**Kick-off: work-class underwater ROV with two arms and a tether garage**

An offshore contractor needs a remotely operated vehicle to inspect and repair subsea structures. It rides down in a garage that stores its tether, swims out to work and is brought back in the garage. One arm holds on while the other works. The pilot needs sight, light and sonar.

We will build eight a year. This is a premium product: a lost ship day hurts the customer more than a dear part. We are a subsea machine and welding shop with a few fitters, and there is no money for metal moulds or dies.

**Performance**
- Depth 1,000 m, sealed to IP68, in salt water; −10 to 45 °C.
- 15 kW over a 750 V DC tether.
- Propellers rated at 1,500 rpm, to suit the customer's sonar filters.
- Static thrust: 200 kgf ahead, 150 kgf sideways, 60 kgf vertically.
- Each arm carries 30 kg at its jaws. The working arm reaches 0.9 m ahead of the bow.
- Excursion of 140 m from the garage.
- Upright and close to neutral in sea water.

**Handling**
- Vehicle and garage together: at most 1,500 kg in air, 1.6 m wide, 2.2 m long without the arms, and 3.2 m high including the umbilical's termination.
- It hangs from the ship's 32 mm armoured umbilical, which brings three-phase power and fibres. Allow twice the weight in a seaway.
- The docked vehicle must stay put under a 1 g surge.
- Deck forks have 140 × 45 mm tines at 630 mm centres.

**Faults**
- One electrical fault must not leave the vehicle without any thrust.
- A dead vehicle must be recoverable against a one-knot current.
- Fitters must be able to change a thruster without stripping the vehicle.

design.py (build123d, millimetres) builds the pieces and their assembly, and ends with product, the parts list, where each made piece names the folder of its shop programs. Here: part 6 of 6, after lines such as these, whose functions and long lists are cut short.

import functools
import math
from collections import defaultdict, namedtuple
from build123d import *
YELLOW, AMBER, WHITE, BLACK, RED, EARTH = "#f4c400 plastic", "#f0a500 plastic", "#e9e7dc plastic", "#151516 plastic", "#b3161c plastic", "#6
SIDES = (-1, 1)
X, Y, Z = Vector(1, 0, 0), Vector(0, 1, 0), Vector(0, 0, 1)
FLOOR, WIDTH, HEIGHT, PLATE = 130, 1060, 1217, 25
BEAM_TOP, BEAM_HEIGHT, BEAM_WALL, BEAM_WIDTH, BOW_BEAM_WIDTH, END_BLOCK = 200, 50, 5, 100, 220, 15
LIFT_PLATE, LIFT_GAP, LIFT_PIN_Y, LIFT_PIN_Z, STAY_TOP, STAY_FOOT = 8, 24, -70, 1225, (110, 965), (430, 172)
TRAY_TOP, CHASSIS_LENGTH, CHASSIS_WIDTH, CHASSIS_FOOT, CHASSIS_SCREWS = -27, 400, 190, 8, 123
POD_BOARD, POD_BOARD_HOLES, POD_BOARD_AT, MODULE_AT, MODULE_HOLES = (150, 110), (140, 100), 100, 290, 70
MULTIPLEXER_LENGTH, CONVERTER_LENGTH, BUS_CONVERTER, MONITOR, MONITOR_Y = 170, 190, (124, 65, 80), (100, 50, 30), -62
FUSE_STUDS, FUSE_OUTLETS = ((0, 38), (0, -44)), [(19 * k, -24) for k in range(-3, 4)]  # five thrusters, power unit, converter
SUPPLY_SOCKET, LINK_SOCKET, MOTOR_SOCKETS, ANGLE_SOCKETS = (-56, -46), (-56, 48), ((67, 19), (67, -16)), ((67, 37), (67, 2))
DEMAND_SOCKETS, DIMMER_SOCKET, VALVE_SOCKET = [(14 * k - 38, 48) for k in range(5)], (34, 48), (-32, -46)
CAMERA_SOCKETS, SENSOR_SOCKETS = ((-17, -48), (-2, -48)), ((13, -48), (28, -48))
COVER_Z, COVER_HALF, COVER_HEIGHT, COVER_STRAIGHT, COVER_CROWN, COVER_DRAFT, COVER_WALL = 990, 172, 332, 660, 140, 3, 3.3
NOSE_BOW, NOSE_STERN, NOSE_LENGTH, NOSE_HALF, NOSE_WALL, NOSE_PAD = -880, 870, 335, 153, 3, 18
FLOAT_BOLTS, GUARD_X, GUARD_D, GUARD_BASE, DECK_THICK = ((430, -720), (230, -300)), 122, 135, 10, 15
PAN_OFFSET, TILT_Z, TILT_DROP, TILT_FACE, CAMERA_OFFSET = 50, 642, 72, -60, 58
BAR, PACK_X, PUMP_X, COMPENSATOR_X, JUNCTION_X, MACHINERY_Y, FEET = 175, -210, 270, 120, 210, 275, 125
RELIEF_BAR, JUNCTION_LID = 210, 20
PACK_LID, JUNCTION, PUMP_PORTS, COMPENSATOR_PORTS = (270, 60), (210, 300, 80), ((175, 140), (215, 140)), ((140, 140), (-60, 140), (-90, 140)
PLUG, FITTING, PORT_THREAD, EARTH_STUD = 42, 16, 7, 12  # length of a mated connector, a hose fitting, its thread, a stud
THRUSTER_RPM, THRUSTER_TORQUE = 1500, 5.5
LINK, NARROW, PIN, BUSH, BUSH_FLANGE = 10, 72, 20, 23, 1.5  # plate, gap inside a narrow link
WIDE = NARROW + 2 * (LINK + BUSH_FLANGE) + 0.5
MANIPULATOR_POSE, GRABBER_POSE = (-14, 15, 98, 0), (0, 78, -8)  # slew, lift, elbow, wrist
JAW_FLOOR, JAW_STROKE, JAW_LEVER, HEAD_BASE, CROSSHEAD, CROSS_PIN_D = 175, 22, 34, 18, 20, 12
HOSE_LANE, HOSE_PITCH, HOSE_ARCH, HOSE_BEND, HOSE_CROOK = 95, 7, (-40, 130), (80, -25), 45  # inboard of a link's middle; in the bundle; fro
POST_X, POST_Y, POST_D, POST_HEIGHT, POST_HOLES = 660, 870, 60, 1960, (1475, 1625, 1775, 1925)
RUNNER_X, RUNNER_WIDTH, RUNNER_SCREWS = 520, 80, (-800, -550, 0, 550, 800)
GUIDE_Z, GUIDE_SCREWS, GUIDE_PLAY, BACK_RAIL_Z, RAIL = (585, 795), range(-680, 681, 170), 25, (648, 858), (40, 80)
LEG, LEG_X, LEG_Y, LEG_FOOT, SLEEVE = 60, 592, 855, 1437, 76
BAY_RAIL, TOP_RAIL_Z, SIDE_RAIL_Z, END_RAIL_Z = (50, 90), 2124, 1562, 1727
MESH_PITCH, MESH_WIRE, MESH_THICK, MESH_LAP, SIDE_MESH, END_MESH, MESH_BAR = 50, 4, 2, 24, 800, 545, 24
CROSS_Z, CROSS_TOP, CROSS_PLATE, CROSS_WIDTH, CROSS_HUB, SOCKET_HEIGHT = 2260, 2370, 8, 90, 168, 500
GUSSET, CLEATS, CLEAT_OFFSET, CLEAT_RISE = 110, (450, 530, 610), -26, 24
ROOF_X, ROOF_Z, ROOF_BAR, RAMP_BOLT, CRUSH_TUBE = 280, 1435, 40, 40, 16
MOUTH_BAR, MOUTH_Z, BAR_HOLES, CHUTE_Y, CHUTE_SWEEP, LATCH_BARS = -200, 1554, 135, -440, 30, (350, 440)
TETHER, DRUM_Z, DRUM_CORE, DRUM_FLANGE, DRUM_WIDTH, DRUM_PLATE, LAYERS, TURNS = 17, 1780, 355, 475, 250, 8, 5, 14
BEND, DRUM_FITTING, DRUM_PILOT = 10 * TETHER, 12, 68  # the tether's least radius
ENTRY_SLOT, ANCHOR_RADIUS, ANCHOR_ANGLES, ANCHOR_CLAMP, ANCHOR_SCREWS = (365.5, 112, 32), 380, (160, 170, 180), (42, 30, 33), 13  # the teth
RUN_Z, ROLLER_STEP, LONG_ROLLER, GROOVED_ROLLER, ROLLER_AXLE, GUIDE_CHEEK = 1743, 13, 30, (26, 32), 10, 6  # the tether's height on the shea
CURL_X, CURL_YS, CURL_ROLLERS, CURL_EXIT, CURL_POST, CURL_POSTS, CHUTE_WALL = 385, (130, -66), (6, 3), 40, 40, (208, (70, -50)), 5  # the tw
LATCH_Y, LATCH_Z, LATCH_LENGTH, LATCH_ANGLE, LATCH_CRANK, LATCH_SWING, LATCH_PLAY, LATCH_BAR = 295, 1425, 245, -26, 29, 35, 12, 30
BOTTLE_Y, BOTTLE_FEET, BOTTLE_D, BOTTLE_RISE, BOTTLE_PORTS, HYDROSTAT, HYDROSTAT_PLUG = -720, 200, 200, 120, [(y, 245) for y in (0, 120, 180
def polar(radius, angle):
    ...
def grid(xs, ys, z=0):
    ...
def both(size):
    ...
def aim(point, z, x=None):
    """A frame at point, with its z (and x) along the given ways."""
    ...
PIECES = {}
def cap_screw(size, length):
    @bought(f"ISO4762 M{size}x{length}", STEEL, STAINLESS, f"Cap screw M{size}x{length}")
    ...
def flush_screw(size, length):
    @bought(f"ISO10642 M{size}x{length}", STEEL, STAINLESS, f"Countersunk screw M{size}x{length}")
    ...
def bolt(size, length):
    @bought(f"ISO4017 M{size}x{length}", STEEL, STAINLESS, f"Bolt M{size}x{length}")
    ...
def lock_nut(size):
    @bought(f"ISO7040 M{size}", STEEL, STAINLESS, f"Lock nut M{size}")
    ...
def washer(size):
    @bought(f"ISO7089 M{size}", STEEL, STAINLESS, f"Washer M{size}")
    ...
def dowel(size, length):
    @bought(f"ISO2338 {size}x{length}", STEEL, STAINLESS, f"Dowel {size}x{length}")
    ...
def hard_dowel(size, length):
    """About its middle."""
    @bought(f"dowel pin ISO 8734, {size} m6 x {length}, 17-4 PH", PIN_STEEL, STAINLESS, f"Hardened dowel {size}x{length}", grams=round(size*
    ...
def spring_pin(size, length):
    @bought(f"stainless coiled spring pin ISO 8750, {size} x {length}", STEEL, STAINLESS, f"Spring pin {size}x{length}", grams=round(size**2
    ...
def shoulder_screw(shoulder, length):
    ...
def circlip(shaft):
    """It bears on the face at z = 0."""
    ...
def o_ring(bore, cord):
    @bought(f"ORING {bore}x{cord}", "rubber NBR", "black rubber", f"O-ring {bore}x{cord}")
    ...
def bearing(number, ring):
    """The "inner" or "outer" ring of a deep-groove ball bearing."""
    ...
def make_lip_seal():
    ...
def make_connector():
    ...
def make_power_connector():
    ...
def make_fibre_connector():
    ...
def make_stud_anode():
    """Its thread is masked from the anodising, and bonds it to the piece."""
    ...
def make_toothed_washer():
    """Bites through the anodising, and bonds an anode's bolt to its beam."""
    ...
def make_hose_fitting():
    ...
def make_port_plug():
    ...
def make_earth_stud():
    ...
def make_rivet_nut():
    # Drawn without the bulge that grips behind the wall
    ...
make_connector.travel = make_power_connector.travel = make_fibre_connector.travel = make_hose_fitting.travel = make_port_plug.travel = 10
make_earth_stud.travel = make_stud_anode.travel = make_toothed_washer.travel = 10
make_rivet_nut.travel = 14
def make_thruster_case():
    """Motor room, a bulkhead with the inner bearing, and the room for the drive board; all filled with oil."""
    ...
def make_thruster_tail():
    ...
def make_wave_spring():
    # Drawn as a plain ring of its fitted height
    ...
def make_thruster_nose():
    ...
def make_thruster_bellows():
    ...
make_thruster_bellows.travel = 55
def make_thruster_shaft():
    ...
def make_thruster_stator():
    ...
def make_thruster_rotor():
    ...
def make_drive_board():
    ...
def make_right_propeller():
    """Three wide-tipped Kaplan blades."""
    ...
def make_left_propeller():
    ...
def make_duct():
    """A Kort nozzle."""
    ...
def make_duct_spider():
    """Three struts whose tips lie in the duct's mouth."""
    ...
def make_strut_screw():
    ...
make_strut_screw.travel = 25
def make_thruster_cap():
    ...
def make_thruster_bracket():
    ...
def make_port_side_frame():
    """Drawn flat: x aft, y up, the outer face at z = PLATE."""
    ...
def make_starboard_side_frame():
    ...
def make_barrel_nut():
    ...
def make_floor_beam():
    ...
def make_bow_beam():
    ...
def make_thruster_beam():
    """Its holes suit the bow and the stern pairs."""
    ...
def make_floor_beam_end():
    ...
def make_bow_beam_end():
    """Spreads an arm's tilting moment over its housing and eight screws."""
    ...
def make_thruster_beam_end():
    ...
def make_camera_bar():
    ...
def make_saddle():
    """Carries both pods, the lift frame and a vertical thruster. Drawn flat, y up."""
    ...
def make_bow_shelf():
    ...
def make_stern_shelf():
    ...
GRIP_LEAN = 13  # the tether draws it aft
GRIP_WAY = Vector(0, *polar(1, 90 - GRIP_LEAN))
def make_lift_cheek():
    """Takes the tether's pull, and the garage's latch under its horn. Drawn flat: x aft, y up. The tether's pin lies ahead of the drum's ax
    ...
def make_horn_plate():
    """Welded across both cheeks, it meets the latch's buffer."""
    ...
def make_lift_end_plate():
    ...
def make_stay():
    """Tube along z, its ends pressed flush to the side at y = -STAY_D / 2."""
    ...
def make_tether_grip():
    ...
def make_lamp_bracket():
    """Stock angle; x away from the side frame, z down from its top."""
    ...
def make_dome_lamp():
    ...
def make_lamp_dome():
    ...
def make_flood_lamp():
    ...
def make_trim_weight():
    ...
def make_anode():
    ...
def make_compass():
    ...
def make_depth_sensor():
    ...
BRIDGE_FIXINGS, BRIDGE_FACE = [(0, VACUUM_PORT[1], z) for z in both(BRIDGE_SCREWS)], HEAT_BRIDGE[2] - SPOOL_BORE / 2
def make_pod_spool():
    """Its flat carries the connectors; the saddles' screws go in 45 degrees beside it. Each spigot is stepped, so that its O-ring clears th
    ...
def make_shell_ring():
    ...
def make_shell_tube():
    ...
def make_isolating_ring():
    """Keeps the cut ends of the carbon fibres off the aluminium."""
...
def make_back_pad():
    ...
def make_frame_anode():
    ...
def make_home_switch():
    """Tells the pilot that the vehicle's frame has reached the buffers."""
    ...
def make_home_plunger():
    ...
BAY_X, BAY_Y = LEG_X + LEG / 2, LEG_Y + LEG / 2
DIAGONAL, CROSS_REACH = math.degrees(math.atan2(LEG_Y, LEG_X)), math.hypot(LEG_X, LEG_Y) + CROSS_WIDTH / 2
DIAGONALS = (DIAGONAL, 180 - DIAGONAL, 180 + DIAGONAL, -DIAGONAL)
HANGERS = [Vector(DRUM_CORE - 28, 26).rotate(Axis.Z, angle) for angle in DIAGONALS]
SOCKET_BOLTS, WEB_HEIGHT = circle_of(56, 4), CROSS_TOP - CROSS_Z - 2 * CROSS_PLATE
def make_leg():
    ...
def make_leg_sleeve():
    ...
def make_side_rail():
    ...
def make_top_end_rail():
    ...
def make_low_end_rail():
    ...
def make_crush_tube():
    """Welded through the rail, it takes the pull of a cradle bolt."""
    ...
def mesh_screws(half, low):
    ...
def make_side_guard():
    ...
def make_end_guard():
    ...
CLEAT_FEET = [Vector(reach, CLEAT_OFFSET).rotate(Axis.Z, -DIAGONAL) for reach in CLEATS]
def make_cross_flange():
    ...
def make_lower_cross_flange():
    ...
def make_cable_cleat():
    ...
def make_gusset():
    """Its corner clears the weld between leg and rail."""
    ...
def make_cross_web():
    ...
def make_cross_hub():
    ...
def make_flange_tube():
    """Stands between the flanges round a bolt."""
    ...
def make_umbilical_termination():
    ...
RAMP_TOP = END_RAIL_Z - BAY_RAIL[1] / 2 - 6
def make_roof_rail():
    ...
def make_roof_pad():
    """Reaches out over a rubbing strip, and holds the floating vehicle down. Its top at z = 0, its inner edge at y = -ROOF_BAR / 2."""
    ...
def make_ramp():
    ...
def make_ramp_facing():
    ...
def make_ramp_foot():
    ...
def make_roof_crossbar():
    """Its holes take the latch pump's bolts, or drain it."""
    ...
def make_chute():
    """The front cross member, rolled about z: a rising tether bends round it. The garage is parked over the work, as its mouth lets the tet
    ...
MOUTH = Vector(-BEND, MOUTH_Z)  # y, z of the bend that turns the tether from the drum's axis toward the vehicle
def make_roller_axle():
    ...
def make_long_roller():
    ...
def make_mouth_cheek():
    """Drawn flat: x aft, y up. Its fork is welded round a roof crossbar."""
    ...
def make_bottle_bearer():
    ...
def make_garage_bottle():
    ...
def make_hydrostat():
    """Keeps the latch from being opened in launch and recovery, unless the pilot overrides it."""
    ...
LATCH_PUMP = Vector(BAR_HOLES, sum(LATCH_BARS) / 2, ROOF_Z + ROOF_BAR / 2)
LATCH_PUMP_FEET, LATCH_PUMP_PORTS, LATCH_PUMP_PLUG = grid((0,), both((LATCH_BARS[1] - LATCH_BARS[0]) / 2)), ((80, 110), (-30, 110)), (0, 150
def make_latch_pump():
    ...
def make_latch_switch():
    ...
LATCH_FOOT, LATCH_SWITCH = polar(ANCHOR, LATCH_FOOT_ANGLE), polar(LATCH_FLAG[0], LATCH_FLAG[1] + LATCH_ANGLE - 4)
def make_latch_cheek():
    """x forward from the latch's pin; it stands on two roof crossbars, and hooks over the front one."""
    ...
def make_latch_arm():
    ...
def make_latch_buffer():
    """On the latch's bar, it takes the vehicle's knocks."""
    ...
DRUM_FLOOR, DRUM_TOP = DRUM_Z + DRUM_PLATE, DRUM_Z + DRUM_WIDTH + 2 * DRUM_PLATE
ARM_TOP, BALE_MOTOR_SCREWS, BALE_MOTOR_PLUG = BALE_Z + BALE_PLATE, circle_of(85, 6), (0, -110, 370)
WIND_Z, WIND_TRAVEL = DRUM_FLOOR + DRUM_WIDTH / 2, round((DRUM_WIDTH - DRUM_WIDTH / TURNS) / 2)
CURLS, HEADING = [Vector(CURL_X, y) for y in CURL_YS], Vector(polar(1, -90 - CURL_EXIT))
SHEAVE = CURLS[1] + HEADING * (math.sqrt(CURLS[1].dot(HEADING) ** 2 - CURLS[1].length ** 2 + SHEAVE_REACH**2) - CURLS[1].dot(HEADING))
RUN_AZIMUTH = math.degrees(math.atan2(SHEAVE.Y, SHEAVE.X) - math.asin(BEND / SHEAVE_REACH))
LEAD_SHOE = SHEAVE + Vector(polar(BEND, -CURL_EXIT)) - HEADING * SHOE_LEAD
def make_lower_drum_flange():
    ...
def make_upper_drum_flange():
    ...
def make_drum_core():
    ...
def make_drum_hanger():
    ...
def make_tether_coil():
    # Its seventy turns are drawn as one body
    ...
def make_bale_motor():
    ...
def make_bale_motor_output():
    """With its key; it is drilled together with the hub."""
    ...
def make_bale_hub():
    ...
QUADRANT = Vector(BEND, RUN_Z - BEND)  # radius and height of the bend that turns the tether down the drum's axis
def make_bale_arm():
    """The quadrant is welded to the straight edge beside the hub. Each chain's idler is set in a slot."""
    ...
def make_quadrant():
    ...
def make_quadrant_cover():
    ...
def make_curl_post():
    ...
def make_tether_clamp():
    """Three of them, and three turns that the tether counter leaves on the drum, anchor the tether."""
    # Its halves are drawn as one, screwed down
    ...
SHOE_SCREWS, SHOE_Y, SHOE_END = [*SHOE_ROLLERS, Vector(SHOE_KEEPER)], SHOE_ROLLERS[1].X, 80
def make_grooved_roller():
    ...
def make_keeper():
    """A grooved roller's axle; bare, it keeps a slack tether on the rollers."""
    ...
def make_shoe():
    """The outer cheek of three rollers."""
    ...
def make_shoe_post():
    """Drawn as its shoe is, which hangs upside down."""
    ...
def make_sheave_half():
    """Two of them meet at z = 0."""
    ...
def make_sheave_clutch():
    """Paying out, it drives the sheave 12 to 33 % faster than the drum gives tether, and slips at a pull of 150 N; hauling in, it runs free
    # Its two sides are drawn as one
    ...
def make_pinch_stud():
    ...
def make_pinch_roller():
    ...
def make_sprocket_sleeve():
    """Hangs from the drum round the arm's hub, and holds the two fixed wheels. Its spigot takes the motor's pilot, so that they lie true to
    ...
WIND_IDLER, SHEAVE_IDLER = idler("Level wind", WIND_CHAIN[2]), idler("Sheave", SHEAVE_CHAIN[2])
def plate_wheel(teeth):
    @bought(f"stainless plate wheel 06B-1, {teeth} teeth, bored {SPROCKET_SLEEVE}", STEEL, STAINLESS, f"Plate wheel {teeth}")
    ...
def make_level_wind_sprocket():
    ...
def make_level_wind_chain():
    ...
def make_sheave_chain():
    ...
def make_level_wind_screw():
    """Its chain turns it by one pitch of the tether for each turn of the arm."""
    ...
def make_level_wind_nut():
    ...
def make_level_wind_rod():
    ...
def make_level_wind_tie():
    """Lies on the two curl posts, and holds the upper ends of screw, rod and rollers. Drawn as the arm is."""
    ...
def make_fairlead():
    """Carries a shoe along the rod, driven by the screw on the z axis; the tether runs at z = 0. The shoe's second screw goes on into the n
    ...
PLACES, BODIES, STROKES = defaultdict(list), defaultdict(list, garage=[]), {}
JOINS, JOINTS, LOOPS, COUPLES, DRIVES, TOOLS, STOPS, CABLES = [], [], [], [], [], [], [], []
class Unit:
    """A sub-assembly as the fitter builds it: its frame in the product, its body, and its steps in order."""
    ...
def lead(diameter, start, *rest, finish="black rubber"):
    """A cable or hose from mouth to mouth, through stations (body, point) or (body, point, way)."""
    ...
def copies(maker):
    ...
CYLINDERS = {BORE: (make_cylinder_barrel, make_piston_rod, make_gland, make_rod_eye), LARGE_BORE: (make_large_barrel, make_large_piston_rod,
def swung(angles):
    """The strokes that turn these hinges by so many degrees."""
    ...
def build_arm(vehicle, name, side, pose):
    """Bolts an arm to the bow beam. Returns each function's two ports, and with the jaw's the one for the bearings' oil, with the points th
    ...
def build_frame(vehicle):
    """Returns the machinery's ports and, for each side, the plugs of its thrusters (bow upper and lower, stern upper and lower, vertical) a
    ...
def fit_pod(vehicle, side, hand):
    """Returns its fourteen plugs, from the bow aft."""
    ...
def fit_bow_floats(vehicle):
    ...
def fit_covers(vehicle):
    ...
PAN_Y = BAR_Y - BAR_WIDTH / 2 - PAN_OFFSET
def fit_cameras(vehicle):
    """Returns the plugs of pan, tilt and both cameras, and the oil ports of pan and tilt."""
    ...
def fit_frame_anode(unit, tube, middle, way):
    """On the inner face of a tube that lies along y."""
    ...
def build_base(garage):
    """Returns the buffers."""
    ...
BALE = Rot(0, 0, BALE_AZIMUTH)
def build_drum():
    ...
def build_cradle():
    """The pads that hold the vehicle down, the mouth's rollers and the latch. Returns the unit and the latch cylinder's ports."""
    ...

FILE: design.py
def build_bay(garage):
    """Returns the latch cylinder's ports."""
    bay, frame = Unit("drum bay", "garage"), Unit("drum bay weldment", "garage")
    lower = frame.put(make_lower_cross_flange, Pos(0, 0, CROSS_Z))
    hub = frame.put(make_cross_hub, Pos(0, 0, CROSS_Z + CROSS_PLATE), Z, 20, weld=lower)
    webs = [frame.place(make_cross_web, Pos(0, 0, CROSS_Z + CROSS_PLATE) * Rot(0, 0, angle), weld=[lower, hub]) for angle in DIAGONALS]
    frame.step(webs, Z, 110)
    frame.step([frame.place(make_flange_tube, Pos(*tuple(point)[:2], CROSS_Z + CROSS_PLATE), weld=lower) for point in HANGERS + SOCKET_BOLTS], Z, 110)
    frame.put(make_cross_flange, Pos(0, 0, CROSS_TOP - CROSS_PLATE), Z, 20, weld=[hub, *webs])
    legs = {(side, end): frame.place(make_leg, aim((side * LEG_X, end * LEG_Y, (LEG_FOOT + CROSS_Z) / 2), X, Z), weld=lower) for side in SIDES for end in SIDES}
    frame.step(list(legs.values()), -Z, 20)
    rails = {}
    for side in SIDES:
        for z, up in ((TOP_RAIL_Z, -1), (SIDE_RAIL_Z, 1)):
            rails[side, SIDE_MESH, up] = frame.put(make_side_rail, aim((side * (BAY_X - BAY_RAIL[0] / 2), 0, z), up * Z, side * up * Y), side * X, 70, weld=[legs[side, end] for end in SIDES])
        for maker, z, up in ((make_top_end_rail, TOP_RAIL_Z, -1), (make_low_end_rail, END_RAIL_Z, 1)):
            rails[side, END_MESH, up] = rail = frame.put(maker, aim((0, side * (BAY_Y - BAY_RAIL[0] / 2), z), up * Z, -side * up * X), side * Y, 70, weld=[legs[x, side] for x in SIDES])
        frame.step([frame.place(make_crush_tube, Pos(x, side * (BAY_Y - BAY_RAIL[0] / 2), END_RAIL_Z), weld=rail) for x in both(ROOF_X + RAMP_BOLT)], Z, 95)
        for x in SIDES:
            corner = (x * (LEG_X - LEG / 2), side * (BAY_Y - BAY_RAIL[0] / 2), END_RAIL_Z - BAY_RAIL[1] / 2)
            frame.put(make_gusset, aim(corner, -x * Y, -x * X), -Z, 20, weld=[rail, legs[x, side]])
        for z in (POST_HOLES[0], POST_HOLES[-1]):
            for end in SIDES:
                frame.put(make_leg_sleeve, Pos(side * POST_X, end * POST_Y, z), side * X, 20, weld=legs[side, end])
    frame.step([frame.place(make_bottle_bearer, Pos(x, BOTTLE_Y, END_RAIL_Z + BAY_RAIL[1] / 2), weld=rails[-1, END_MESH, 1]) for x in both(BOTTLE_FEET)], Z, 20)
    bay.take(frame)

    bay.step([bay.place(make_cable_cleat, Pos(foot + Z * (CROSS_Z + CROSS_PLATE)) * Rot(0, 0, -DIAGONAL)) for foot in CLEAT_FEET], polar(1, -DIAGONAL - 90), 50)
    bay.fasten(cap_screw(6, 16), [foot + Z * CROSS_Z for foot in CLEAT_FEET], -Z)
    bay.take(build_drum(), -Z, 900)
    bay.fasten(bolt(12, 130), [point + Z * CROSS_TOP for point in HANGERS], Z)
    bay.put(make_umbilical_termination, Pos(0, 0, CROSS_TOP), Z, 20)
    bay.bolt_through(bolt(12, 150), 12, raised(SOCKET_BOLTS, CROSS_TOP + 16), Z, CROSS_TOP + 16 - CROSS_Z)
    bearer = END_RAIL_Z + BAY_RAIL[1] / 2
    bay.put(make_garage_bottle, aim((0, BOTTLE_Y, bearer + 8), Z, Y), -Y, 300)
    bay.bonded(cap_screw(8, 20), grid(both(BOTTLE_FEET), (BOTTLE_Y,), bearer), -Z)
    for side in SIDES:
        fit_frame_anode(bay, rails[side, SIDE_MESH, 1], (side * (BAY_X - BAY_RAIL[0]), 0, SIDE_RAIL_Z), -side * X)
    hook = (0, BAY_RAIL[0] / 2 - BAY_Y, END_RAIL_Z - BAY_RAIL[1] / 2)
    bay.fasten(make_rivet_nut, [hook], -Z, crimp=rails[-1, END_MESH, 1])
    bay.put(make_hydrostat, Pos(hook), -Z, 20)

    cradle, ports = build_cradle()
    bay.take(cradle, -Z, 120)
    for end in SIDES:
        feet = grid(both(ROOF_X + RAMP_BOLT), (end * (BAY_Y - BAY_RAIL[0] / 2),), RAMP_TOP)
        bay.fasten(bolt(10, 110), feet, -Z)
        bay.step([bay.place(lock_nut(10), Pos(point)) for point in raised(feet, bearer)], path=[[0, 0, 20], [0, end * 100, 0]])

    for side in SIDES:
        for maker, half, low, out, face in ((make_side_guard, SIDE_MESH, SIDE_RAIL_Z, side * X, BAY_X), (make_end_guard, END_MESH, END_RAIL_Z, side * Y, BAY_Y)):
            guard = Unit("", "garage", aim(out * face + Z * (TOP_RAIL_Z + low) / 2, out, Z.cross(out)))
            nuts = [guard.point(point) for point in mesh_screws(half, low)]
            for up in SIDES:
                bay.fasten(make_rivet_nut, [nut for nut in nuts if up * (guard.at.position - nut).Z > 0], out, crimp=rails[side, half, up])
            bay.put(maker, guard.at, out, 20)
            bay.fasten(cap_screw(6, 16), [nut + out * MESH_THICK for nut in nuts], out)
    garage.take(bay, Z, 700)
    for end in SIDES:
        garage.bolt_through(bolt(12, 95), 12, [(x, end * (POST_Y + SLEEVE / 2), z) for x in both(POST_X) for z in (POST_HOLES[0], POST_HOLES[-1])], end * Y, SLEEVE)
    return ports


# ---------------------------------------------------------------- cables and hoses, routes

# A pod's plugs, counted from the bow. Thrusters: bow upper and lower, stern upper and lower, vertical. To starboard, the camera plugs serve pan and tilt.
THRUSTER_PLUGS, LAMP_PLUGS, CAMERA_PLUGS, POWER, FIBRE, SENSOR_PLUGS, HYDRAULICS = (0, 1, 12, 13, 10), (2, 3), (4, 5), 6, 7, (8, 9), 11


def lane(side, k, pitch, *points):
    """The k-th place in a bundle, three wide, that passes these points on the vehicle's port (1) or starboard (-1) side."""
    return [("vehicle", (side * (x + pitch * (k % 3)), y, z + pitch * (k // 3))) for x, y, z in points]


def wire_pod(plugs, bridge, control, power, side):
    """The loom inside a pod, between its plugs and its two chassis."""

    def socket(tray, x, y, toward=-1):
        return [tray.mouth((x, BOARD_TOP + 48, POD_BOARD_AT - y + 25 * toward), -toward * Z, 0), tray.mouth((x, BOARD_TOP, POD_BOARD_AT - y), Y, 0)]

    def module(tray, x):
        return tray.mouth((x, TRAY_TOP + 40, MODULE_AT - (CONVERTER_LENGTH if tray is power else MULTIPLEXER_LENGTH) / 2), -Z, 0)

    def bus(x, z):
        return bridge.mouth((x, BRIDGE_FACE, -side * z), Y, BUS_CONVERTER[2])

    def monitor(x):
        return power.mouth((x, MONITOR_Y, -MONITOR[2] / 2), Y, MONITOR[1] / 2)

    def from_plug(k, diameter, tray, x, *rest, finish=RED):
        body, point, way = plugs[k]
        lead(diameter, plugs[k], (body, point + way * 55 + tray.way(Z) * 10 + Z * 20), tray.mouth((x, BOARD_TOP + 50, 10), Z, 0), *rest, finish=finish)

    for (x, y), terminal in zip(FUSE_STUDS, both(12)):
        lead(4, plugs[POWER], bridge.mouth((terminal + 40, 40, side * 15), -X, 0), bus(terminal, -15), finish=RED)  # 750 V
        lead(6, bus(terminal, 15), power.mouth((terminal, BOARD_TOP + 50, 10), Z, 0), *socket(power, x, y), finish=RED)  # 250 V
    from_plug(POWER, 3, power, 60, power.mouth(Vector(TRAY_STUD) + Vector(0, 50, -40), Z, 0), power.mouth(TRAY_STUD, Y, EARTH_STUD), finish=EARTH)
    over = lambda tray, x: tray.mouth((x, BOARD_TOP + 45, 25), Z, 0)
    lead(2, monitor(-30), bus(35, 15), finish=RED)  # both poles of the 250 V, and the trip
    lead(2, monitor(-10), over(power, -10), module(power, 28), finish=RED)  # both poles of the 120 V
    lead(2, monitor(30), over(power, 50), power.mouth(Vector(TRAY_STUD) + Vector(0, 45, -30), Z, 0), power.mouth(TRAY_STUD, Y, EARTH_STUD), finish=EARTH)
    lead(3, monitor(10), bridge.mouth((0, 50, 0), side * Z, 0), over(control, -45), module(control, -45), finish=RED)  # 24 V and bus
    from_plug(FIBRE, 3, control, 45, module(control, 30))
    for n, (k, outlet, demand) in enumerate(zip(THRUSTER_PLUGS, FUSE_OUTLETS, DEMAND_SOCKETS)):
        from_plug(k, 4, power, outlet[0], *socket(power, *outlet))  # 250 V
        from_plug(k, 2, power, -45, module(power, -30 - 4 * n))  # 15 V
        from_plug(k, 2, control, demand[0], *socket(control, *demand))  # demand, speed and their common
    for n, k in enumerate(LAMP_PLUGS):
        from_plug(k, 4, power, 45, module(power, 10 + 8 * n))
    for n, (k, supply) in enumerate([*zip(SENSOR_PLUGS, SENSOR_SOCKETS), *zip(CAMERA_PLUGS, CAMERA_SOCKETS if side > 0 else ())]):
        from_plug(k, 2, control, supply[0], *socket(control, *supply))  # 24 V
        from_plug(k, 3, control, 20 - 10 * n, module(control, 20 - 10 * n))  # data or video
    if side > 0:
        from_plug(HYDRAULICS, 4, power, FUSE_OUTLETS[5][0], *socket(power, *FUSE_OUTLETS[5]))  # the power unit's 250 V
    else:
        for k, place in [*zip(CAMERA_PLUGS, MOTOR_SOCKETS), *zip(CAMERA_PLUGS, ANGLE_SOCKETS)]:
            from_plug(k, 3, control, place[0], *socket(control, *place))  # motor and brake; potentiometer
    from_plug(HYDRAULICS, 4, control, VALVE_SOCKET[0], *socket(control, *VALVE_SOCKET))  # 24 V and bus of the valves; on the port side, the power unit's run input
    lead(2, control.mouth(TRAY_STUD, Y, 24), module(control, 50), finish=RED)  # leak and vacuum
    lead(4, module(power, 45), *socket(power, *FUSE_OUTLETS[-1], 1), finish=RED)  # the converter's 250 V
    lead(4, module(control, -30), *socket(control, *LINK_SOCKET, 1), finish=RED)  # the multiplexer's 24 V and bus
    for diameter, x, place in ((5, -15, SUPPLY_SOCKET), (2, -5, DIMMER_SOCKET)):
        crossing = [tray.mouth((across, BOARD_TOP + 60, 10), way, 0) for tray, across, way in ((power, -place[0], -Z), (control, place[0], Z))]
        lead(diameter, module(power, x), *crossing, *socket(control, *place), finish=RED)


def wire_vehicle(pods, machinery, thrusters, lamps, cameras):
    for side in SIDES:
        plugs = pods[side]
        via = lambda *points: lane(side, 0, 0, *points)

        def from_pod(k, diameter, *rest):
            """Out of the k-th plug and down beside the frame."""
            lead(diameter, plugs[k], *via((470 + 16 * (k % 2), plugs[k][1].Y, 965)), *rest)

        forward = lambda k: lane(side, k, 12, (400, -150, 860), (250, -260, 845), (120, -400, 845))
        routes = ([*forward(0), *via((105, -540, 790))], [*forward(1)[:2], *via((130, -360, 660), (105, -520, 470))],
                  via((420, 230, 880), (315, 375, 785)), via((440, 240, 760), (340, 300, 560), (310, 385, 470)),
                  via((330, side * 70, 900), (185, side * 125, 985), (162, side * 205, 990), (140, side * 260, 1000), (138, side * 315, 965)))
        for k, route, thruster in zip(THRUSTER_PLUGS, routes, thrusters[side]):
            from_pod(k, 10, *route, thruster)
        routes = ([*forward(2), *via((200, -560, 865), (400, -650, 835), (462, -675, 750))], [*forward(5), *via((210, -550, 875), (390, -635, 830), (410, -650, 690))])
        for k, route, lamp in zip(LAMP_PLUGS, routes, lamps[side]):
            from_pod(k, 7, *route, lamp)
        for k, diameter, y, plug in zip((POWER, FIBRE), (13, 7), (10, 35), machinery["junction"][side + 1:]):
            x = plug[1].X
            from_pod(k, diameter, *via((400, y + 20, 720), (250, y + 10, 520)), ("vehicle", (x + side * 20, y - 10, 400)), ("vehicle", (x, -25, 275)), plug)
        if side < 0:
            pan, tilt, *_ = cameras
            from_pod(CAMERA_PLUGS[0], 7, *forward(3), *[("vehicle", (pan[1].X, y, z)) for y, z in ((-700, 905), (-775, 930), (-822, 964))], pan)
            from_pod(CAMERA_PLUGS[1], 7, *forward(4), ("vehicle", (60, -640, 810)), ("vehicle", (170, -790, 790)), ("camera pan", (205, tilt[1].Y, TILT_Z + 50)), tilt)
            from_pod(HYDRAULICS, 8, *via((400, 100, 720), (225, 170, 500)), machinery["valves"])
            for k, name, y in zip(SENSOR_PLUGS, ("Compass", "Depth sensor"), (-110, -125)):
                from_pod(k, 6, *via((400, 40, 700), (-machinery[name][1].X + 20, y, 460)), machinery[name])
        else:
            for n, (k, camera) in enumerate(zip(CAMERA_PLUGS, cameras[2:])):  # a loop under the cameras leaves slack for pan and tilt
                x = 14 * n - 128
                loop = [("vehicle", (x, y, z)) for y, z in ((-500, 660), (-540, 520), (-680, 400), (-790, 355), (-880, 400), (-800, 470), (-700, 520 + 40 * n))]
                from_pod(k, 7, *forward(3 + n), ("vehicle", (x + 90, -470, 810)), *loop, camera)
            from_pod(HYDRAULICS, 10, *via((420, 70, 700), (320, 20, 400), (280, 15, 300)), ("vehicle", (PUMP_X, MACHINERY_Y - 215, BEAM_TOP + 72), -Y))
            for n, (k, x) in enumerate(zip(SENSOR_PLUGS, both(GUARD_X))):
                deck = ("vehicle", (x, NOSE_BOW + DECK_Y + 50, COVER_Z + COVER_HEIGHT + DECK_THICK + 26), Y)
                from_pod(k, 6, *forward(6 + 2 * n)[:2], *[("vehicle", (x, y, z)) for y, z in ((-400, 890), (-460, 980), (-505, 1200), (-530, 1330))], deck)


def pipe_vehicle(machinery, arms, rotators):
    pressure, back = machinery["supply"]
    top = lambda x, port: ("vehicle", (x, MACHINERY_Y + port[0], BEAM_TOP + port[1]), Z)
    via = lambda *points: lane(1, 0, 0, *points)
    lead(12, top(PUMP_X, PUMP_PORTS[1]), *via((215, 495, 395), (90, 530, 330), (-60, 540, 225), (-165, 520, 215)), pressure)
    lead(12, back, *via((-165, 520, 243), (-40, 535, 262), (75, 515, 262)), ("vehicle", (COMPENSATOR_X, MACHINERY_Y + 190, BEAM_TOP + 62), Y))
    lead(16, top(COMPENSATOR_X, COMPENSATOR_PORTS[0]), *via((195, 432, 410)), top(PUMP_X, PUMP_PORTS[0]))
    (lid, box), (pan, tilt), tails = machinery["boxes"], rotators, machinery["oil"]
    lead(6, tails[1], *via((-110, 390, 440)), lid)
    lead(6, tails[3], *via((35, 280, 410), (50, -100, 350), (52, -200, 270)), box)
    lead(6, tails[2], *via((-25, 250, 480), (-30, -160, 520), (-30, -400, 820), (pan[1].X - 25, -690, 905), (pan[1].X, -785, 935)), pan)
    lead(6, tails[0], *via((25, 270, 490), (-15, -170, 510), (-10, -400, 790), (50, -630, 800), (160, -775, 775)), ("camera pan", (185, PAN_Y + 23, TILT_Z + 45)), tilt)
    for side, functions in arms.items():
        hoses = [(port, stations) for ports, stations in functions for port in ports]
        starts = [(valve, (valve[1].X + side * (39 + HOSE_PITCH * (k % 3)), valve[1].Y - 40, 262 + HOSE_PITCH * (k // 3))) for k, valve in enumerate(machinery[side])]
        starts.append((top(COMPENSATOR_X, COMPENSATOR_PORTS[1 + (side > 0)]), (35 - 20 * side, 120 + 15 * side, 365)))  # the wrist bearings' oil
        for k, ((valve, bend), (port, stations)) in enumerate(zip(starts, hoses)):
            trunk = ((335, 100, 270), (320, -420, 270), (270, -640, 280)) if side < 0 else ((0, 60, 270), (20, -420, 270), (270, -640, 280))
            if side < 0 and valve is starts[-1][0]:
                trunk = ((120, 40, 290), (335, -60, 270), *trunk[1:])
            on_arm = [(body, point + (way.cross(X) * (k // 3 - 1) - X * side * (k % 3)) * HOSE_PITCH, way) for body, point, way in stations]
            crook = [(port[0], (point + port[1]) / 2 + port[2] * HOSE_CROOK, port[1] - point) for _, point, _ in on_arm[-1:]]
            lead(6, valve, ("vehicle", bend), *lane(side, k, HOSE_PITCH, *trunk), *on_arm, *crook, port)


def tether_on_arm():
    """Its stations from the drum to the quadrant's end, with the level wind at half height."""
    arm, rim, fall = Unit("", "bale arm", BALE), DRUM_CORE + (LAYERS + 0.5) * TETHER, math.radians(19)
    leaves, slope, corner = math.degrees(math.atan2(CURL_YS[0], CURL_X) + math.acos((rim - BEND) / CURLS[0].length)), math.tan(fall), BEND * math.tan(fall / 2)

    def round_about(centre, angle, z, slope=0, radius=BEND):
        return Vector(centre) + Vector(*polar(radius, angle), z), Vector(*polar(1, angle - 90), -slope)

    level = [round_about((0, 0), leaves, WIND_Z, radius=rim), *[round_about(CURLS[0], leaves * k, WIND_Z) for k in (1, 0.75, 0.5, 0.25, 0)]]
    falling = [round_about(CURLS[1], -angle, WIND_Z - slope * (SHOE_Y - CURL_YS[1] + BEND * math.radians(angle) - corner), slope) for angle in (0, CURL_EXIT)]
    falling += [(LEAD_SHOE - HEADING * 2 * corner + Z * (RUN_Z + corner * slope), HEADING - Z * slope), (LEAD_SHOE + Z * RUN_Z, HEADING)]
    wrap = [round_about(SHEAVE, -CURL_EXIT + (RUN_AZIMUTH - 90 + CURL_EXIT) * k / 4, RUN_Z) for k in range(5)]
    out, knee = Vector(polar(1, RUN_AZIMUTH)), QUADRANT.Y
    down = [(out * (BEND - x) + Z * (knee + z), -out * z - Z * x) for x, z in (polar(BEND, angle) for angle in (90, 60, 30, 0))]
    on = lambda body, stations: [(body, arm.point(point), arm.way(way)) for point, way in stations]
    return [*on("bale arm", level), *on("fairlead", [((CURL_X + BEND, SHOE_Y, WIND_Z), -Y)]), *on("bale arm", falling + wrap + down)]


def wire_garage(penetrator, latch_ports):
    via = lambda *points: [("garage", point) for point in points]
    top, bottle = CROSS_TOP + SOCKET_HEIGHT, END_RAIL_Z + BAY_RAIL[1] / 2 + 8
    lead(32, ("garage", (0, 0, top), Z), ("garage", (0, 0, top + 250), -Z), finish="zinc steel")  # the armoured umbilical, cut short
    ledge = [("garage", foot + Z * (CROSS_Z + CROSS_PLATE + CLEAT_RISE), polar(1, -DIAGONAL)) for foot in CLEAT_FEET]
    lead(22, ("garage", (0, -31, top - 180), -Y - Z), *via((-10, -130, CROSS_TOP + 110), (50, -230, CROSS_TOP - 35)), *ledge, *via((362, -650, CROSS_Z + 20), (385, -720, CROSS_Z - 90), (440, BOTTLE_Y, bottle + 230)),
         ("garage", (330, BOTTLE_Y, bottle + BOTTLE_RISE), X))
    tether_port, motor_port, *signal_ports = [("garage", (-y, BOTTLE_Y, bottle + z), Z) for y, z in BOTTLE_PORTS]
    lead(14, motor_port, *via((-100, -620, DRUM_TOP + 110), (-50, -350, DRUM_TOP + 130)), ("garage", Vector(BALE_MOTOR_PLUG) + Z * DRUM_FLOOR, -Y))
    round_drum = lambda radius, angle, z, slope=0: ("garage", (*polar(radius, angle), z), (*polar(1, angle - 90), -slope))
    radius, start, sweep = ENTRY_SLOT
    clamped = [round_drum(ANCHOR_RADIUS, angle, DRUM_TOP + ANCHOR_CLAMP[2] / 2) for angle in ANCHOR_ANGLES[::-1]]
    entry = ("garage", (*polar(radius, start + sweep / 2), DRUM_TOP - DRUM_PLATE / 2), (*polar(1, start + sweep / 2 + 90), 0.2))
    lead(TETHER, tether_port, *via((-30, -675, DRUM_TOP + 125), (-125, -560, DRUM_TOP + 180), (-290, -320, DRUM_TOP + 115)), round_drum(ANCHOR_RADIUS, ANCHOR_ANGLES[-1] + 20, DRUM_TOP + 35, 0.25), *clamped, entry, finish=AMBER)
    grip = Vector(0, LIFT_PIN_Y, LIFT_PIN_Z)
    lead(TETHER, *tether_on_arm(), ("garage", (0, *tuple(MOUTH + Vector(polar(BEND, -GRIP_LEAN)))[:2]), -GRIP_WAY), ("vehicle", grip + GRIP_WAY * 125, GRIP_WAY), finish=AMBER)
    tail = [("vehicle", (0, LIFT_PIN_Y + 60, z), -Z) for z in (LIFT_PIN_Z - 30, 590)]
    lead(TETHER, ("vehicle", grip + GRIP_WAY * 85 + Y * 14, Y - Z), *tail, *lane(1, 0, 0, (120, 75, 420), (265, 15, 335)), penetrator, finish=AMBER)

    for (y, z), port in zip(LATCH_PUMP_PORTS, latch_ports):
        start = LATCH_PUMP + Vector(0, y, z)
        lead(6, ("garage", start, Z), *via((BAR_HOLES / 2, (start.Y + port[1].Y) / 2, max(start.Z, port[1].Z) + 35)), port)
    switch = Vector(NARROW / 2 - 35, LATCH_Y - LATCH_SWITCH[0], LATCH_Z + LATCH_SWITCH[1])
    home = Vector(-BUFFER_X - 45, BACK_FACE - 25, BACK_RAIL_Z[1])
    ends = ([*via((-265, 520, ROOF_Z + 30), (-150, 630, ROOF_Z + 55), (90, 630, ROOF_Z + 70)), ("garage", LATCH_PUMP + Vector(LATCH_PUMP_PLUG), Y)],
            [*via((-230, switch.Y - 20, ROOF_Z + 60), (-90, switch.Y, switch.Z + 75), (-35, switch.Y, switch.Z + 60), (-24, switch.Y, switch.Z + 22)), ("garage", switch, -X)],
            [*via((-295, 540, ROOF_Z + 45), (-400, 740, ROOF_Z + 70), (-570, 805, ROOF_Z), (-610, 835, 1300), (-590, home.Y, home.Z + 45)), ("garage", home, -X)])
    hydrostat = [*via((-200, -790, END_RAIL_Z - 50)), ("garage", (0, BAY_RAIL[0] / 2 - BAY_Y + 35, END_RAIL_Z - BAY_RAIL[1] / 2 - HYDROSTAT_PLUG), Y)]
    for k, port in enumerate(signal_ports):  # over the bottle's end, down a ramp and along its roof rail
        x = -ROOF_X + 9 - 9 * k
        down = via((-310, BOTTLE_Y - 30, bottle + 300 - 9 * k), (-385 + 9 * k, BOTTLE_Y - 40, bottle + 150), (-365 + 9 * k, BOTTLE_Y - 50, bottle))
        rail = [*via((x, -740, ROOF_Z + 165)), *[("garage", (x, y, ROOF_Z + ROOF_BAR / 2 + 5), Y) for y in (-520, 130)]]
        lead(7, port, *down, *(rail + ends[k] if k < len(ends) else hydrostat))


def scene(seconds, turns, manipulator, grabber, others=()):
    """An arm is slew, lift, elbow, wrist, roll, grip."""
    move = {**swung({"latch": LATCH_SWING}), **{drive["joint"]: 360 * turns for drive in DRIVES if drive["joint"].endswith("thruster")}, **dict(others)}
    for name, (*angles, roll, grip) in (("manipulator", manipulator), ("grabber", grabber)):
        hinges = zip((f"{name} {hinge}" for hinge in ("slew", "lift", "elbow", "wrist")), angles)
        move |= {**swung({hinge: angle for hinge, angle in hinges if hinge in STROKES}), f"{name} roll": roll, f"{name} grip": grip}
    return {"move": move, "seconds": seconds}


if __name__ == "__main__":
    garage, vehicle = Unit("garage", "garage"), Unit("vehicle", "vehicle")
    machinery, thrusters, lamps = build_frame(vehicle)
    arms = {-1: build_arm(vehicle, "manipulator", -1, MANIPULATOR_POSE), 1: build_arm(vehicle, "grabber", 1, GRABBER_POSE)}
    cameras, rotators = fit_cameras(vehicle)
    fit_bow_floats(vehicle)
    pods = {side: fit_pod(vehicle, side, hand) for side, hand in zip(SIDES, ("starboard", "port"))}
    fit_covers(vehicle)
    buffers = build_base(garage)
    garage.take(vehicle, -Y, 1900)
    latch_ports = build_bay(garage)
    wire_vehicle(pods, machinery, thrusters, lamps, cameras)
    pipe_vehicle(machinery, arms, rotators)
    wire_garage(machinery["tether"], latch_ports)
    # The vehicle swims free on its thrusters; only its way out of the garage is a joint
    garage.joint("surge", "slide", "garage", "vehicle", (RUNNER_X, 0, FLOOR), -Y, range=[0, 1900], comes_out=True, lifts_off=True, after=swung({"latch": LATCH_SWING}))
    STOPS.append({"joint": "surge", "at": 0, "between": ["Port side frame-1", buffers[1]]})

    assembly = Compound(children=[
        *copies(make_lip_seal),  # Lip seal
        *copies(make_connector),  # Connector
        *copies(make_power_connector),  # Power connector
        *copies(make_fibre_connector),  # Fibre connector
        *copies(make_stud_anode),  # Stud anode
        *copies(make_toothed_washer),  # Toothed washer
        *copies(make_hose_fitting),  # Hose fitting
        *copies(make_port_plug),  # Port plug
        *copies(make_earth_stud),  # Earth stud
        *copies(make_rivet_nut),  # Rivet nut
        *copies(make_thruster_case),  # Thruster case
        *copies(make_thruster_tail),  # Thruster tail
        *copies(make_wave_spring),  # Wave spring
        *copies(make_thruster_nose),  # Thruster nose
        *copies(make_thruster_bellows),  # Thruster bellows
        *copies(make_thruster_shaft),  # Thruster shaft
        *copies(make_thruster_stator),  # Thruster stator
        *copies(make_thruster_rotor),  # Thruster rotor
        *copies(make_drive_board),  # Drive board
        *copies(make_right_propeller),  # Right propeller
        *copies(make_left_propeller),  # Left propeller
        *copies(make_duct),  # Duct
        *copies(make_duct_spider),  # Duct spider
        *copies(make_strut_screw),  # Strut screw
        *copies(make_thruster_cap),  # Thruster cap
        *copies(make_thruster_bracket),  # Thruster bracket
        *copies(make_port_side_frame),  # Port side frame
        *copies(make_starboard_side_frame),  # Starboard side frame
        *copies(make_barrel_nut),  # Barrel nut
        *copies(make_floor_beam),  # Floor beam
        *copies(make_bow_beam),  # Bow beam
        *copies(make_thruster_beam),  # Thruster beam
        *copies(make_floor_beam_end),  # Floor beam end
        *copies(make_bow_beam_end),  # Bow beam end
        *copies(make_thruster_beam_end),  # Thruster beam end
        *copies(make_camera_bar),  # Camera bar
        *copies(make_saddle),  # Saddle
        *copies(make_bow_shelf),  # Bow shelf
        *copies(make_stern_shelf),  # Stern shelf
        *copies(make_lift_cheek),  # Lift cheek
        *copies(make_horn_plate),  # Horn plate
        *copies(make_lift_end_plate),  # Lift end plate

        *copies(make_stay),  # Stay
        *copies(make_tether_grip),  # Tether grip
        *copies(make_lamp_bracket),  # Lamp bracket
        *copies(make_dome_lamp),  # Dome lamp
        *copies(make_lamp_dome),  # Lamp dome
        *copies(make_flood_lamp),  # Flood lamp
        *copies(make_trim_weight),  # Trim weight
        *copies(make_anode),  # Anode
        *copies(make_compass),  # Compass
        *copies(make_depth_sensor),  # Depth sensor
        *copies(make_pod_spool),  # Pod spool
        *copies(make_shell_ring),  # Shell ring
        *copies(make_shell_tube),  # Shell tube
        *copies(make_isolating_ring),  # Isolating ring
        *copies(make_shell_dome),  # Shell dome
        *copies(make_chassis_foot),  # Chassis foot
        *copies(make_chassis),  # Chassis
        *copies(make_leak_sensor),  # Leak sensor
        *copies(make_board_spacer),  # Board spacer
        *copies(make_control_board),  # Control board
        *copies(make_fuse_board),  # Fuse board
        *copies(make_multiplexer),  # Multiplexer
        *copies(make_converter),  # Converter
        *copies(make_bus_converter),  # Bus converter
        *copies(make_heat_bridge),  # Heat bridge
        *copies(make_sealing_screw),  # Sealing screw
        *copies(make_insulation_monitor),  # Insulation monitor
        *copies(make_pod_cover),  # Pod cover
        *copies(make_cover_filling),  # Cover filling
        *copies(make_rubbing_strip),  # Rubbing strip
        *copies(make_cover_clip),  # Cover clip
        *copies(make_inner_clip),  # Inner clip
        *copies(make_clip_insert),  # Clip insert
        *copies(make_upper_float),  # Upper float
        *copies(make_lower_float),  # Lower float
        *copies(make_side_float),  # Side float
        *copies(make_waist_float),  # Waist float
        *copies(make_float_skin),  # Float skin
        *copies(make_threaded_insert),  # Threaded insert
        *copies(make_float_filling),  # Float filling
        *copies(make_fender),  # Fender
        *copies(make_sensor_deck),  # Sensor deck
        *copies(make_sensor_guard),  # Sensor guard
        *copies(make_sonar),  # Sonar
        *copies(make_transponder),  # Transponder
        *copies(make_rotator_head),  # Rotator head
        *copies(make_rotator_can),  # Rotator can
        *copies(make_rotator_shaft),  # Rotator shaft
        *copies(make_gearmotor),  # Gearmotor
        *copies(make_gearmotor_output),  # Gearmotor output
        *copies(make_rotator_cap),  # Rotator cap
        *copies(make_pan_saddle),  # Pan saddle
        *copies(make_tilt_saddle),  # Tilt saddle
        *copies(make_camera_yoke),  # Camera yoke
        *copies(make_camera),  # Camera
        *copies(make_camera_bezel),  # Camera bezel
        *copies(make_manifold),  # Manifold
        *copies(make_solenoid_valve),  # Solenoid valve
        *copies(make_holding_valve),  # Holding valve
        *copies(make_supply_fitting),  # Supply fitting
        *copies(make_gallery_plug),  # Gallery plug
        *copies(make_valve_gasket),  # Valve gasket
        *copies(make_valve_lid),  # Valve lid
        *copies(make_power_unit),  # Power unit
        *copies(make_compensator),  # Compensator
        *copies(make_box_compensator),  # Box compensator
        *copies(make_junction_box),  # Junction box
        *copies(make_junction_gasket),  # Junction gasket
        *copies(make_junction_lid),  # Junction lid
        *copies(make_terminal_block),  # Terminal block
        *copies(make_tether_penetrator),  # Tether penetrator
        *copies(make_cylinder_barrel),  # Cylinder barrel
        *copies(make_large_barrel),  # Large barrel
        *copies(make_gland),  # Gland
        *copies(make_large_gland),  # Large gland
        *copies(make_jaw_gland),  # Jaw gland
        *copies(make_piston_rod),  # Piston rod
        *copies(make_large_piston_rod),  # Large piston rod
        *copies(make_rod_eye),  # Rod eye
        *copies(make_large_rod_eye),  # Large rod eye
        *copies(make_pin_washer),  # Pin washer
        *copies(make_pin_nut),  # Pin nut with thread lock
        *copies(make_bush),  # Bush
        *copies(make_wide_spacer),  # Wide spacer
        *copies(make_narrow_spacer),  # Narrow spacer
        *copies(make_wide_post),  # Wide post
        *copies(make_narrow_post),  # Narrow post
        *copies(make_arm_base_plate),  # Arm base plate
        *copies(make_base_block),  # Base block
        *copies(make_backing_plate),  # Backing plate
        *copies(make_shoulder_yoke),  # Shoulder yoke
        *copies(make_upper_arm_plate),  # Upper arm plate
        *copies(make_forearm_plate),  # Forearm plate
        *copies(make_wrist_plate),  # Wrist plate
        *copies(make_grabber_wrist_plate),  # Grabber wrist plate
        *copies(make_wrist_pad),  # Wrist pad
        *copies(make_wrist_housing),  # Wrist housing
        *copies(make_swivel_seal),  # Swivel seal
        *copies(make_wrist_lip_seal),  # Wrist lip seal
        *copies(make_wrist_shaft),  # Wrist shaft
        *copies(make_wrist_motor),  # Wrist motor
        *copies(make_wrist_motor_output),  # Wrist motor output
        *copies(make_jaw_piston),  # Jaw piston
        *copies(make_crosshead),  # Crosshead
        *copies(make_jaw_head),  # Jaw head
        *copies(make_jaw),  # Jaw
        *copies(make_grabber_jaw),  # Grabber jaw
        *copies(make_inner_jaw_spacer),  # Inner jaw spacer
        *copies(make_outer_jaw_spacer),  # Outer jaw spacer
        *copies(make_sill),  # Sill
        *copies(make_sill_cap),  # Sill cap
        *copies(make_base_beam),  # Base beam
        *copies(make_fork_tube),  # Fork tube
        *copies(make_post),  # Post
        *copies(make_runner),  # Runner
        *copies(make_guide_rail),  # Guide rail
        *copies(make_guide_strip),  # Guide strip
        *copies(make_back_rail),  # Back rail
        *copies(make_rail_clamp),  # Rail clamp
        *copies(make_buffer),  # Buffer
        *copies(make_back_pad),  # Back pad
        *copies(make_frame_anode),  # Frame anode
        *copies(make_home_switch),  # Home switch
        *copies(make_home_plunger),  # Home plunger
        *copies(make_leg),  # Leg
        *copies(make_leg_sleeve),  # Leg sleeve
        *copies(make_side_rail),  # Side rail
        *copies(make_top_end_rail),  # Top end rail
        *copies(make_low_end_rail),  # Low end rail
        *copies(make_crush_tube),  # Crush tube
        *copies(make_side_guard),  # Side guard
        *copies(make_end_guard),  # End guard
        *copies(make_cross_flange),  # Cross flange
        *copies(make_lower_cross_flange),  # Lower cross flange
        *copies(make_cable_cleat),  # Cable cleat
        *copies(make_gusset),  # Gusset
        *copies(make_cross_web),  # Cross web
        *copies(make_cross_hub),  # Cross hub
        *copies(make_flange_tube),  # Flange tube
        *copies(make_umbilical_termination),  # Umbilical termination
        *copies(make_roof_rail),  # Roof rail
        *copies(make_roof_pad),  # Roof pad
        *copies(make_ramp),  # Ramp
        *copies(make_ramp_facing),  # Ramp facing
        *copies(make_ramp_foot),  # Ramp foot
        *copies(make_roof_crossbar),  # Roof crossbar
        *copies(make_chute),  # Chute
        *copies(make_roller_axle),  # Roller axle
        *copies(make_long_roller),  # Long roller
        *copies(make_mouth_cheek),  # Mouth cheek
        *copies(make_bottle_bearer),  # Bottle bearer
        *copies(make_garage_bottle),  # Garage bottle
        *copies(make_hydrostat),  # Hydrostat
        *copies(make_latch_pump),  # Latch pump
        *copies(make_latch_switch),  # Latch switch
        *copies(make_latch_cheek),  # Latch cheek
        *copies(make_latch_arm),  # Latch arm
        *copies(make_latch_buffer),  # Latch buffer
        *copies(make_lower_drum_flange),  # Lower drum flange
        *copies(make_upper_drum_flange),  # Upper drum flange
        *copies(make_drum_core),  # Drum core
        *copies(make_drum_hanger),  # Drum hanger
        *copies(make_tether_coil),  # Tether coil
        *copies(make_bale_motor),  # Bale motor
        *copies(make_bale_motor_output),  # Bale motor output
        *copies(make_bale_hub),  # Bale hub
        *copies(make_bale_arm),  # Bale arm
        *copies(make_quadrant),  # Quadrant
        *copies(make_quadrant_cover),  # Quadrant cover
        *copies(make_curl_post),  # Curl post
        *copies(make_tether_clamp),  # Tether clamp
        *copies(make_grooved_roller),  # Grooved roller
        *copies(make_keeper),  # Keeper
        *copies(make_shoe),  # Shoe
        *copies(make_shoe_post),  # Shoe post
        *copies(make_sheave_half),  # Sheave half
        *copies(make_sheave_clutch),  # Sheave clutch
        *copies(make_pinch_stud),  # Pinch stud
        *copies(make_pinch_roller),  # Pinch roller
        *copies(make_sprocket_sleeve),  # Sprocket sleeve
        *copies(make_level_wind_sprocket),  # Level wind sprocket
        *copies(make_level_wind_chain),  # Level wind chain
        *copies(make_sheave_chain),  # Sheave chain
        *copies(make_level_wind_screw),  # Level wind screw
        *copies(make_level_wind_nut),  # Level wind nut
        *copies(make_level_wind_rod),  # Level wind rod
        *copies(make_level_wind_tie),  # Level wind tie
        *copies(make_fairlead),  # Fairlead
        *copies(SHEAVE_IDLER[0]),  # Sheave idler stud
        *copies(SHEAVE_IDLER[1]),  # Sheave idler
        *copies(WIND_IDLER[0]),  # Level wind idler stud
        *copies(WIND_IDLER[1]),  # Level wind idler
        *copies(bearing(6003, "inner")),  # Bearing 6003 inner ring
        *copies(bearing(6003, "outer")),  # Bearing 6003 outer ring
        *copies(bearing(6808, "inner")),  # Bearing 6808 inner ring
        *copies(bearing(6808, "outer")),  # Bearing 6808 outer ring
        *copies(bearing(6809, "inner")),  # Bearing 6809 inner ring
        *copies(bearing(6809, "outer")),  # Bearing 6809 outer ring
        *copies(back_up_ring(27)),  # Back-up ring 27
        *copies(back_up_ring(34)),  # Back-up ring 34
        *copies(bolt(8, 20)),  # Bolt M8x20
        *copies(bolt(8, 40)),  # Bolt M8x40
        *copies(bolt(8, 45)),  # Bolt M8x45
        *copies(bolt(8, 50)),  # Bolt M8x50
        *copies(bolt(8, 60)),  # Bolt M8x60
        *copies(bolt(8, 80)),  # Bolt M8x80
        *copies(bolt(8, 110)),  # Bolt M8x110
        *copies(bolt(8, 130)),  # Bolt M8x130
        *copies(bolt(8, 140)),  # Bolt M8x140
        *copies(bolt(10, 35)),  # Bolt M10x35
        *copies(bolt(10, 90)),  # Bolt M10x90
        *copies(bolt(10, 110)),  # Bolt M10x110
        *copies(bolt(12, 30)),  # Bolt M12x30
        *copies(bolt(12, 40)),  # Bolt M12x40
        *copies(bolt(12, 60)),  # Bolt M12x60
        *copies(bolt(12, 95)),  # Bolt M12x95
        *copies(bolt(12, 130)),  # Bolt M12x130
        *copies(bolt(12, 150)),  # Bolt M12x150
        *copies(cap_screw(3, 6)),  # Cap screw M3x6
        *copies(cap_screw(4, 12)),  # Cap screw M4x12
        *copies(cap_screw(5, 8)),  # Cap screw M5x8
        *copies(cap_screw(5, 10)),  # Cap screw M5x10
        *copies(cap_screw(5, 12)),  # Cap screw M5x12
        *copies(cap_screw(5, 35)),  # Cap screw M5x35
        *copies(cap_screw(6, 16)),  # Cap screw M6x16
        *copies(cap_screw(6, 25)),  # Cap screw M6x25
        *copies(cap_screw(6, 30)),  # Cap screw M6x30
        *copies(cap_screw(6, 35)),  # Cap screw M6x35
        *copies(cap_screw(6, 40)),  # Cap screw M6x40
        *copies(cap_screw(6, 45)),  # Cap screw M6x45
        *copies(cap_screw(6, 50)),  # Cap screw M6x50
        *copies(cap_screw(6, 55)),  # Cap screw M6x55
        *copies(cap_screw(6, 70)),  # Cap screw M6x70
        *copies(cap_screw(8, 16)),  # Cap screw M8x16
        *copies(cap_screw(8, 20)),  # Cap screw M8x20
        *copies(cap_screw(8, 25)),  # Cap screw M8x25
        *copies(cap_screw(8, 30)),  # Cap screw M8x30
        *copies(cap_screw(8, 35)),  # Cap screw M8x35
        *copies(cap_screw(8, 50)),  # Cap screw M8x50
        *copies(cap_screw(8, 55)),  # Cap screw M8x55
        *copies(cap_screw(8, 75)),  # Cap screw M8x75
        *copies(circlip(17)),  # Circlip 17
        *copies(circlip(40)),  # Circlip 40
        *copies(crank_pin(NARROW)),  # Crank pin 20x92
        *copies(crank_pin(WIDE)),  # Crank pin 20x120
        *copies(dowel(5, 36)),  # Dowel 5x36
        *copies(dowel(10, 24)),  # Dowel 10x24
        *copies(flush_screw(4, 10)),  # Countersunk screw M4x10
        *copies(flush_screw(5, 12)),  # Countersunk screw M5x12
        *copies(flush_screw(5, 16)),  # Countersunk screw M5x16
        *copies(flush_screw(6, 20)),  # Countersunk screw M6x20
        *copies(flush_screw(6, 30)),  # Countersunk screw M6x30
        *copies(flush_screw(6, 35)),  # Countersunk screw M6x35
        *copies(flush_screw(6, 40)),  # Countersunk screw M6x40
        *copies(flush_screw(6, 55)),  # Countersunk screw M6x55
        *copies(flush_screw(8, 25)),  # Countersunk screw M8x25
        *copies(flush_screw(8, 30)),  # Countersunk screw M8x30
        *copies(flush_screw(8, 35)),  # Countersunk screw M8x35
        *copies(flush_screw(8, 45)),  # Countersunk screw M8x45
        *copies(guide_ring(25)),  # Guide ring 25
        *copies(guide_ring(32)),  # Guide ring 32
        *copies(hard_dowel(12, 60)),  # Hardened dowel 12x60
        *copies(lock_nut(6)),  # Lock nut M6
        *copies(lock_nut(8)),  # Lock nut M8
        *copies(lock_nut(10)),  # Lock nut M10
        *copies(lock_nut(12)),  # Lock nut M12
        *copies(o_ring(23.5, 2)),  # O-ring 23.5x2
        *copies(o_ring(30.5, 2)),  # O-ring 30.5x2
        *copies(o_ring(58, 2)),  # O-ring 58x2
        *copies(o_ring(63, 3)),  # O-ring 63x3
        *copies(o_ring(75, 3)),  # O-ring 75x3
        *copies(o_ring(260, 5)),  # O-ring 260x5
        *copies(o_ring(263, 3)),  # O-ring 263x3
        *copies(piston_seal(25)),  # Piston seal 25
        *copies(piston_seal(32)),  # Piston seal 32
        *copies(plate_wheel(32)),  # Plate wheel 32
        *copies(plate_wheel(54)),  # Plate wheel 54
        *copies(rod_guide(14)),  # Rod guide 14
        *copies(rod_guide(16)),  # Rod guide 16
        *copies(rod_seal(14)),  # Rod seal 14
        *copies(rod_seal(16)),  # Rod seal 16
        *copies(rod_wiper(14)),  # Rod wiper 14
        *copies(rod_wiper(16)),  # Rod wiper 16
        *copies(shoulder_screw(12, 80)),  # Shoulder screw 12x80
        *copies(shoulder_screw(20, 50)),  # Shoulder screw 20x50
        *copies(shoulder_screw(20, 100)),  # Shoulder screw 20x100
        *copies(shoulder_screw(20, 120)),  # Shoulder screw 20x120
        *copies(spring_pin(5, 30)),  # Spring pin 5x30
        *copies(spring_pin(6, 24)),  # Spring pin 6x24
        *copies(spring_pin(6, 40)),  # Spring pin 6x40
        *copies(spring_pin(10, 60)),  # Spring pin 10x60
        *copies(washer(6)),  # Washer M6
        *copies(washer(8)),  # Washer M8
        *copies(washer(10)),  # Washer M10
        *copies(washer(12)),  # Washer M12
    ])

    stowed = (0,) * 6
    product = {
        "name": "Work-class underwater ROV with two arms, in its tether garage",
        "yearly": 8,
        "pieces": {name: PIECES[name] for name in PLACES},
        "bodies": BODIES,
        "joins": JOINS,
        # Each range is the joint's own: with its shoulder raised, a folding arm meets the vehicle first, and the pilot keeps it clear by eye.
        "joints": JOINTS,
        "stops": STOPS,
        "loops": LOOPS,
        "couples": COUPLES,
        # What holds a hydraulic drive is not a brake but its counterbalance valve on the valve pack, whose flow regulator sets its speed
        "drives": DRIVES,
        "tools": TOOLS,
        "balances": True,  # the vehicle swims; floats and lead keep it upright
        # Supply: the surface unit sends three-phase power and two fibres down the umbilical; it holds the breakers and insulation monitors, and its stop button opens the main contactor.
        # The garage's bottle transforms and rectifies the power, drives the bale motor (250 V 4 A) and reads its encoder and brake. Its own insulation monitor watches the 750 V and opens the tether's contactor.
        # It also runs the latch pump (24 V 2.5 A) either way at the pilot's word, and reports the latch, home and depth switches.
        # The tether brings 750 V DC (20 A, 4 % lost), its earth screen and two fibres to the junction box. Each pod has a power lead with its own fuses (750 V, 12 A rated, 20 A peak) and a fibre lead.
        # Junction box and pods have earth studs; all other housings are earthed through their metal-shell connectors. Each pod's insulation monitor watches its 250 V and 120 V, and trips them.
        # Each pod's bus converter gives 250 V (36 A rated, 60 A peak) to its fuse board, which holds 1.1 mF and feeds five thrusters (4.4 A rated, 9 A peak), the converter and, to port, the power unit (9 A).
        # Each pod's converter gives isolated 24 V 10 A to its control board, 15 V 1 A to the drive boards, and 120 V 3 A to two lamps, which the control board dims and turns off.
        # Each thruster's drive board commutates its stator from the Hall sensors, and reads and clamps its link; its lead carries 250 V, 15 V, and the speed demand and speed signal, which pass optocouplers.
        # Each control board feeds its multiplexer, and switches 24 V through an electronic fuse each to two sensors and two cameras, whose data and video go to the multiplexer and up the fibre.
        # The starboard board drives pan and tilt with their brakes, reads their potentiometers, and gives the valves 24 V and their RS-485 bus; the same outlet of the port board starts the power unit.
        "cables": CABLES,
        "order": garage.steps,
        # Each arm's base is bolted up with bars through its pin bores, and its dowel holes are reamed through plates and block.
        "tolerances": {"together": [["Arm base plate", "Base block"]]},
        "show": [
            scene(0.7, 1, stowed, stowed),
            scene(1.8, 6, stowed, stowed, {"surge": 1850, "bale arm": 360}),
            scene(1.8, 8, (30, 10, -95, -35, 0, JAW_STROKE), (-18, -70, 15, 0, 0, JAW_STROKE), {"camera pan": 25, "camera tilt": -30}),
            scene(1, 9, (30, 10, -95, -35, 180, JAW_STROKE), (-18, -70, 15, 0, 90, JAW_STROKE), {"camera pan": -25}),
            scene(1, 10, (30, 35, -95, -35, 180, 0), (-18, -50, 15, 0, 90, 0), {"camera tilt": 0}),
        ],
        "spec": {"grams": 1165000, "depth_m": 1000, "loads": [{"in": copy, "bar": RELIEF_BAR} for copy in ("Cylinder barrel-1", "Large barrel-1")], "ip": 68, "volts": 750, "watts": 15000, "use": "outdoor, wet, salt water", "celsius": [-10, 45], "rpm": THRUSTER_RPM},
    }
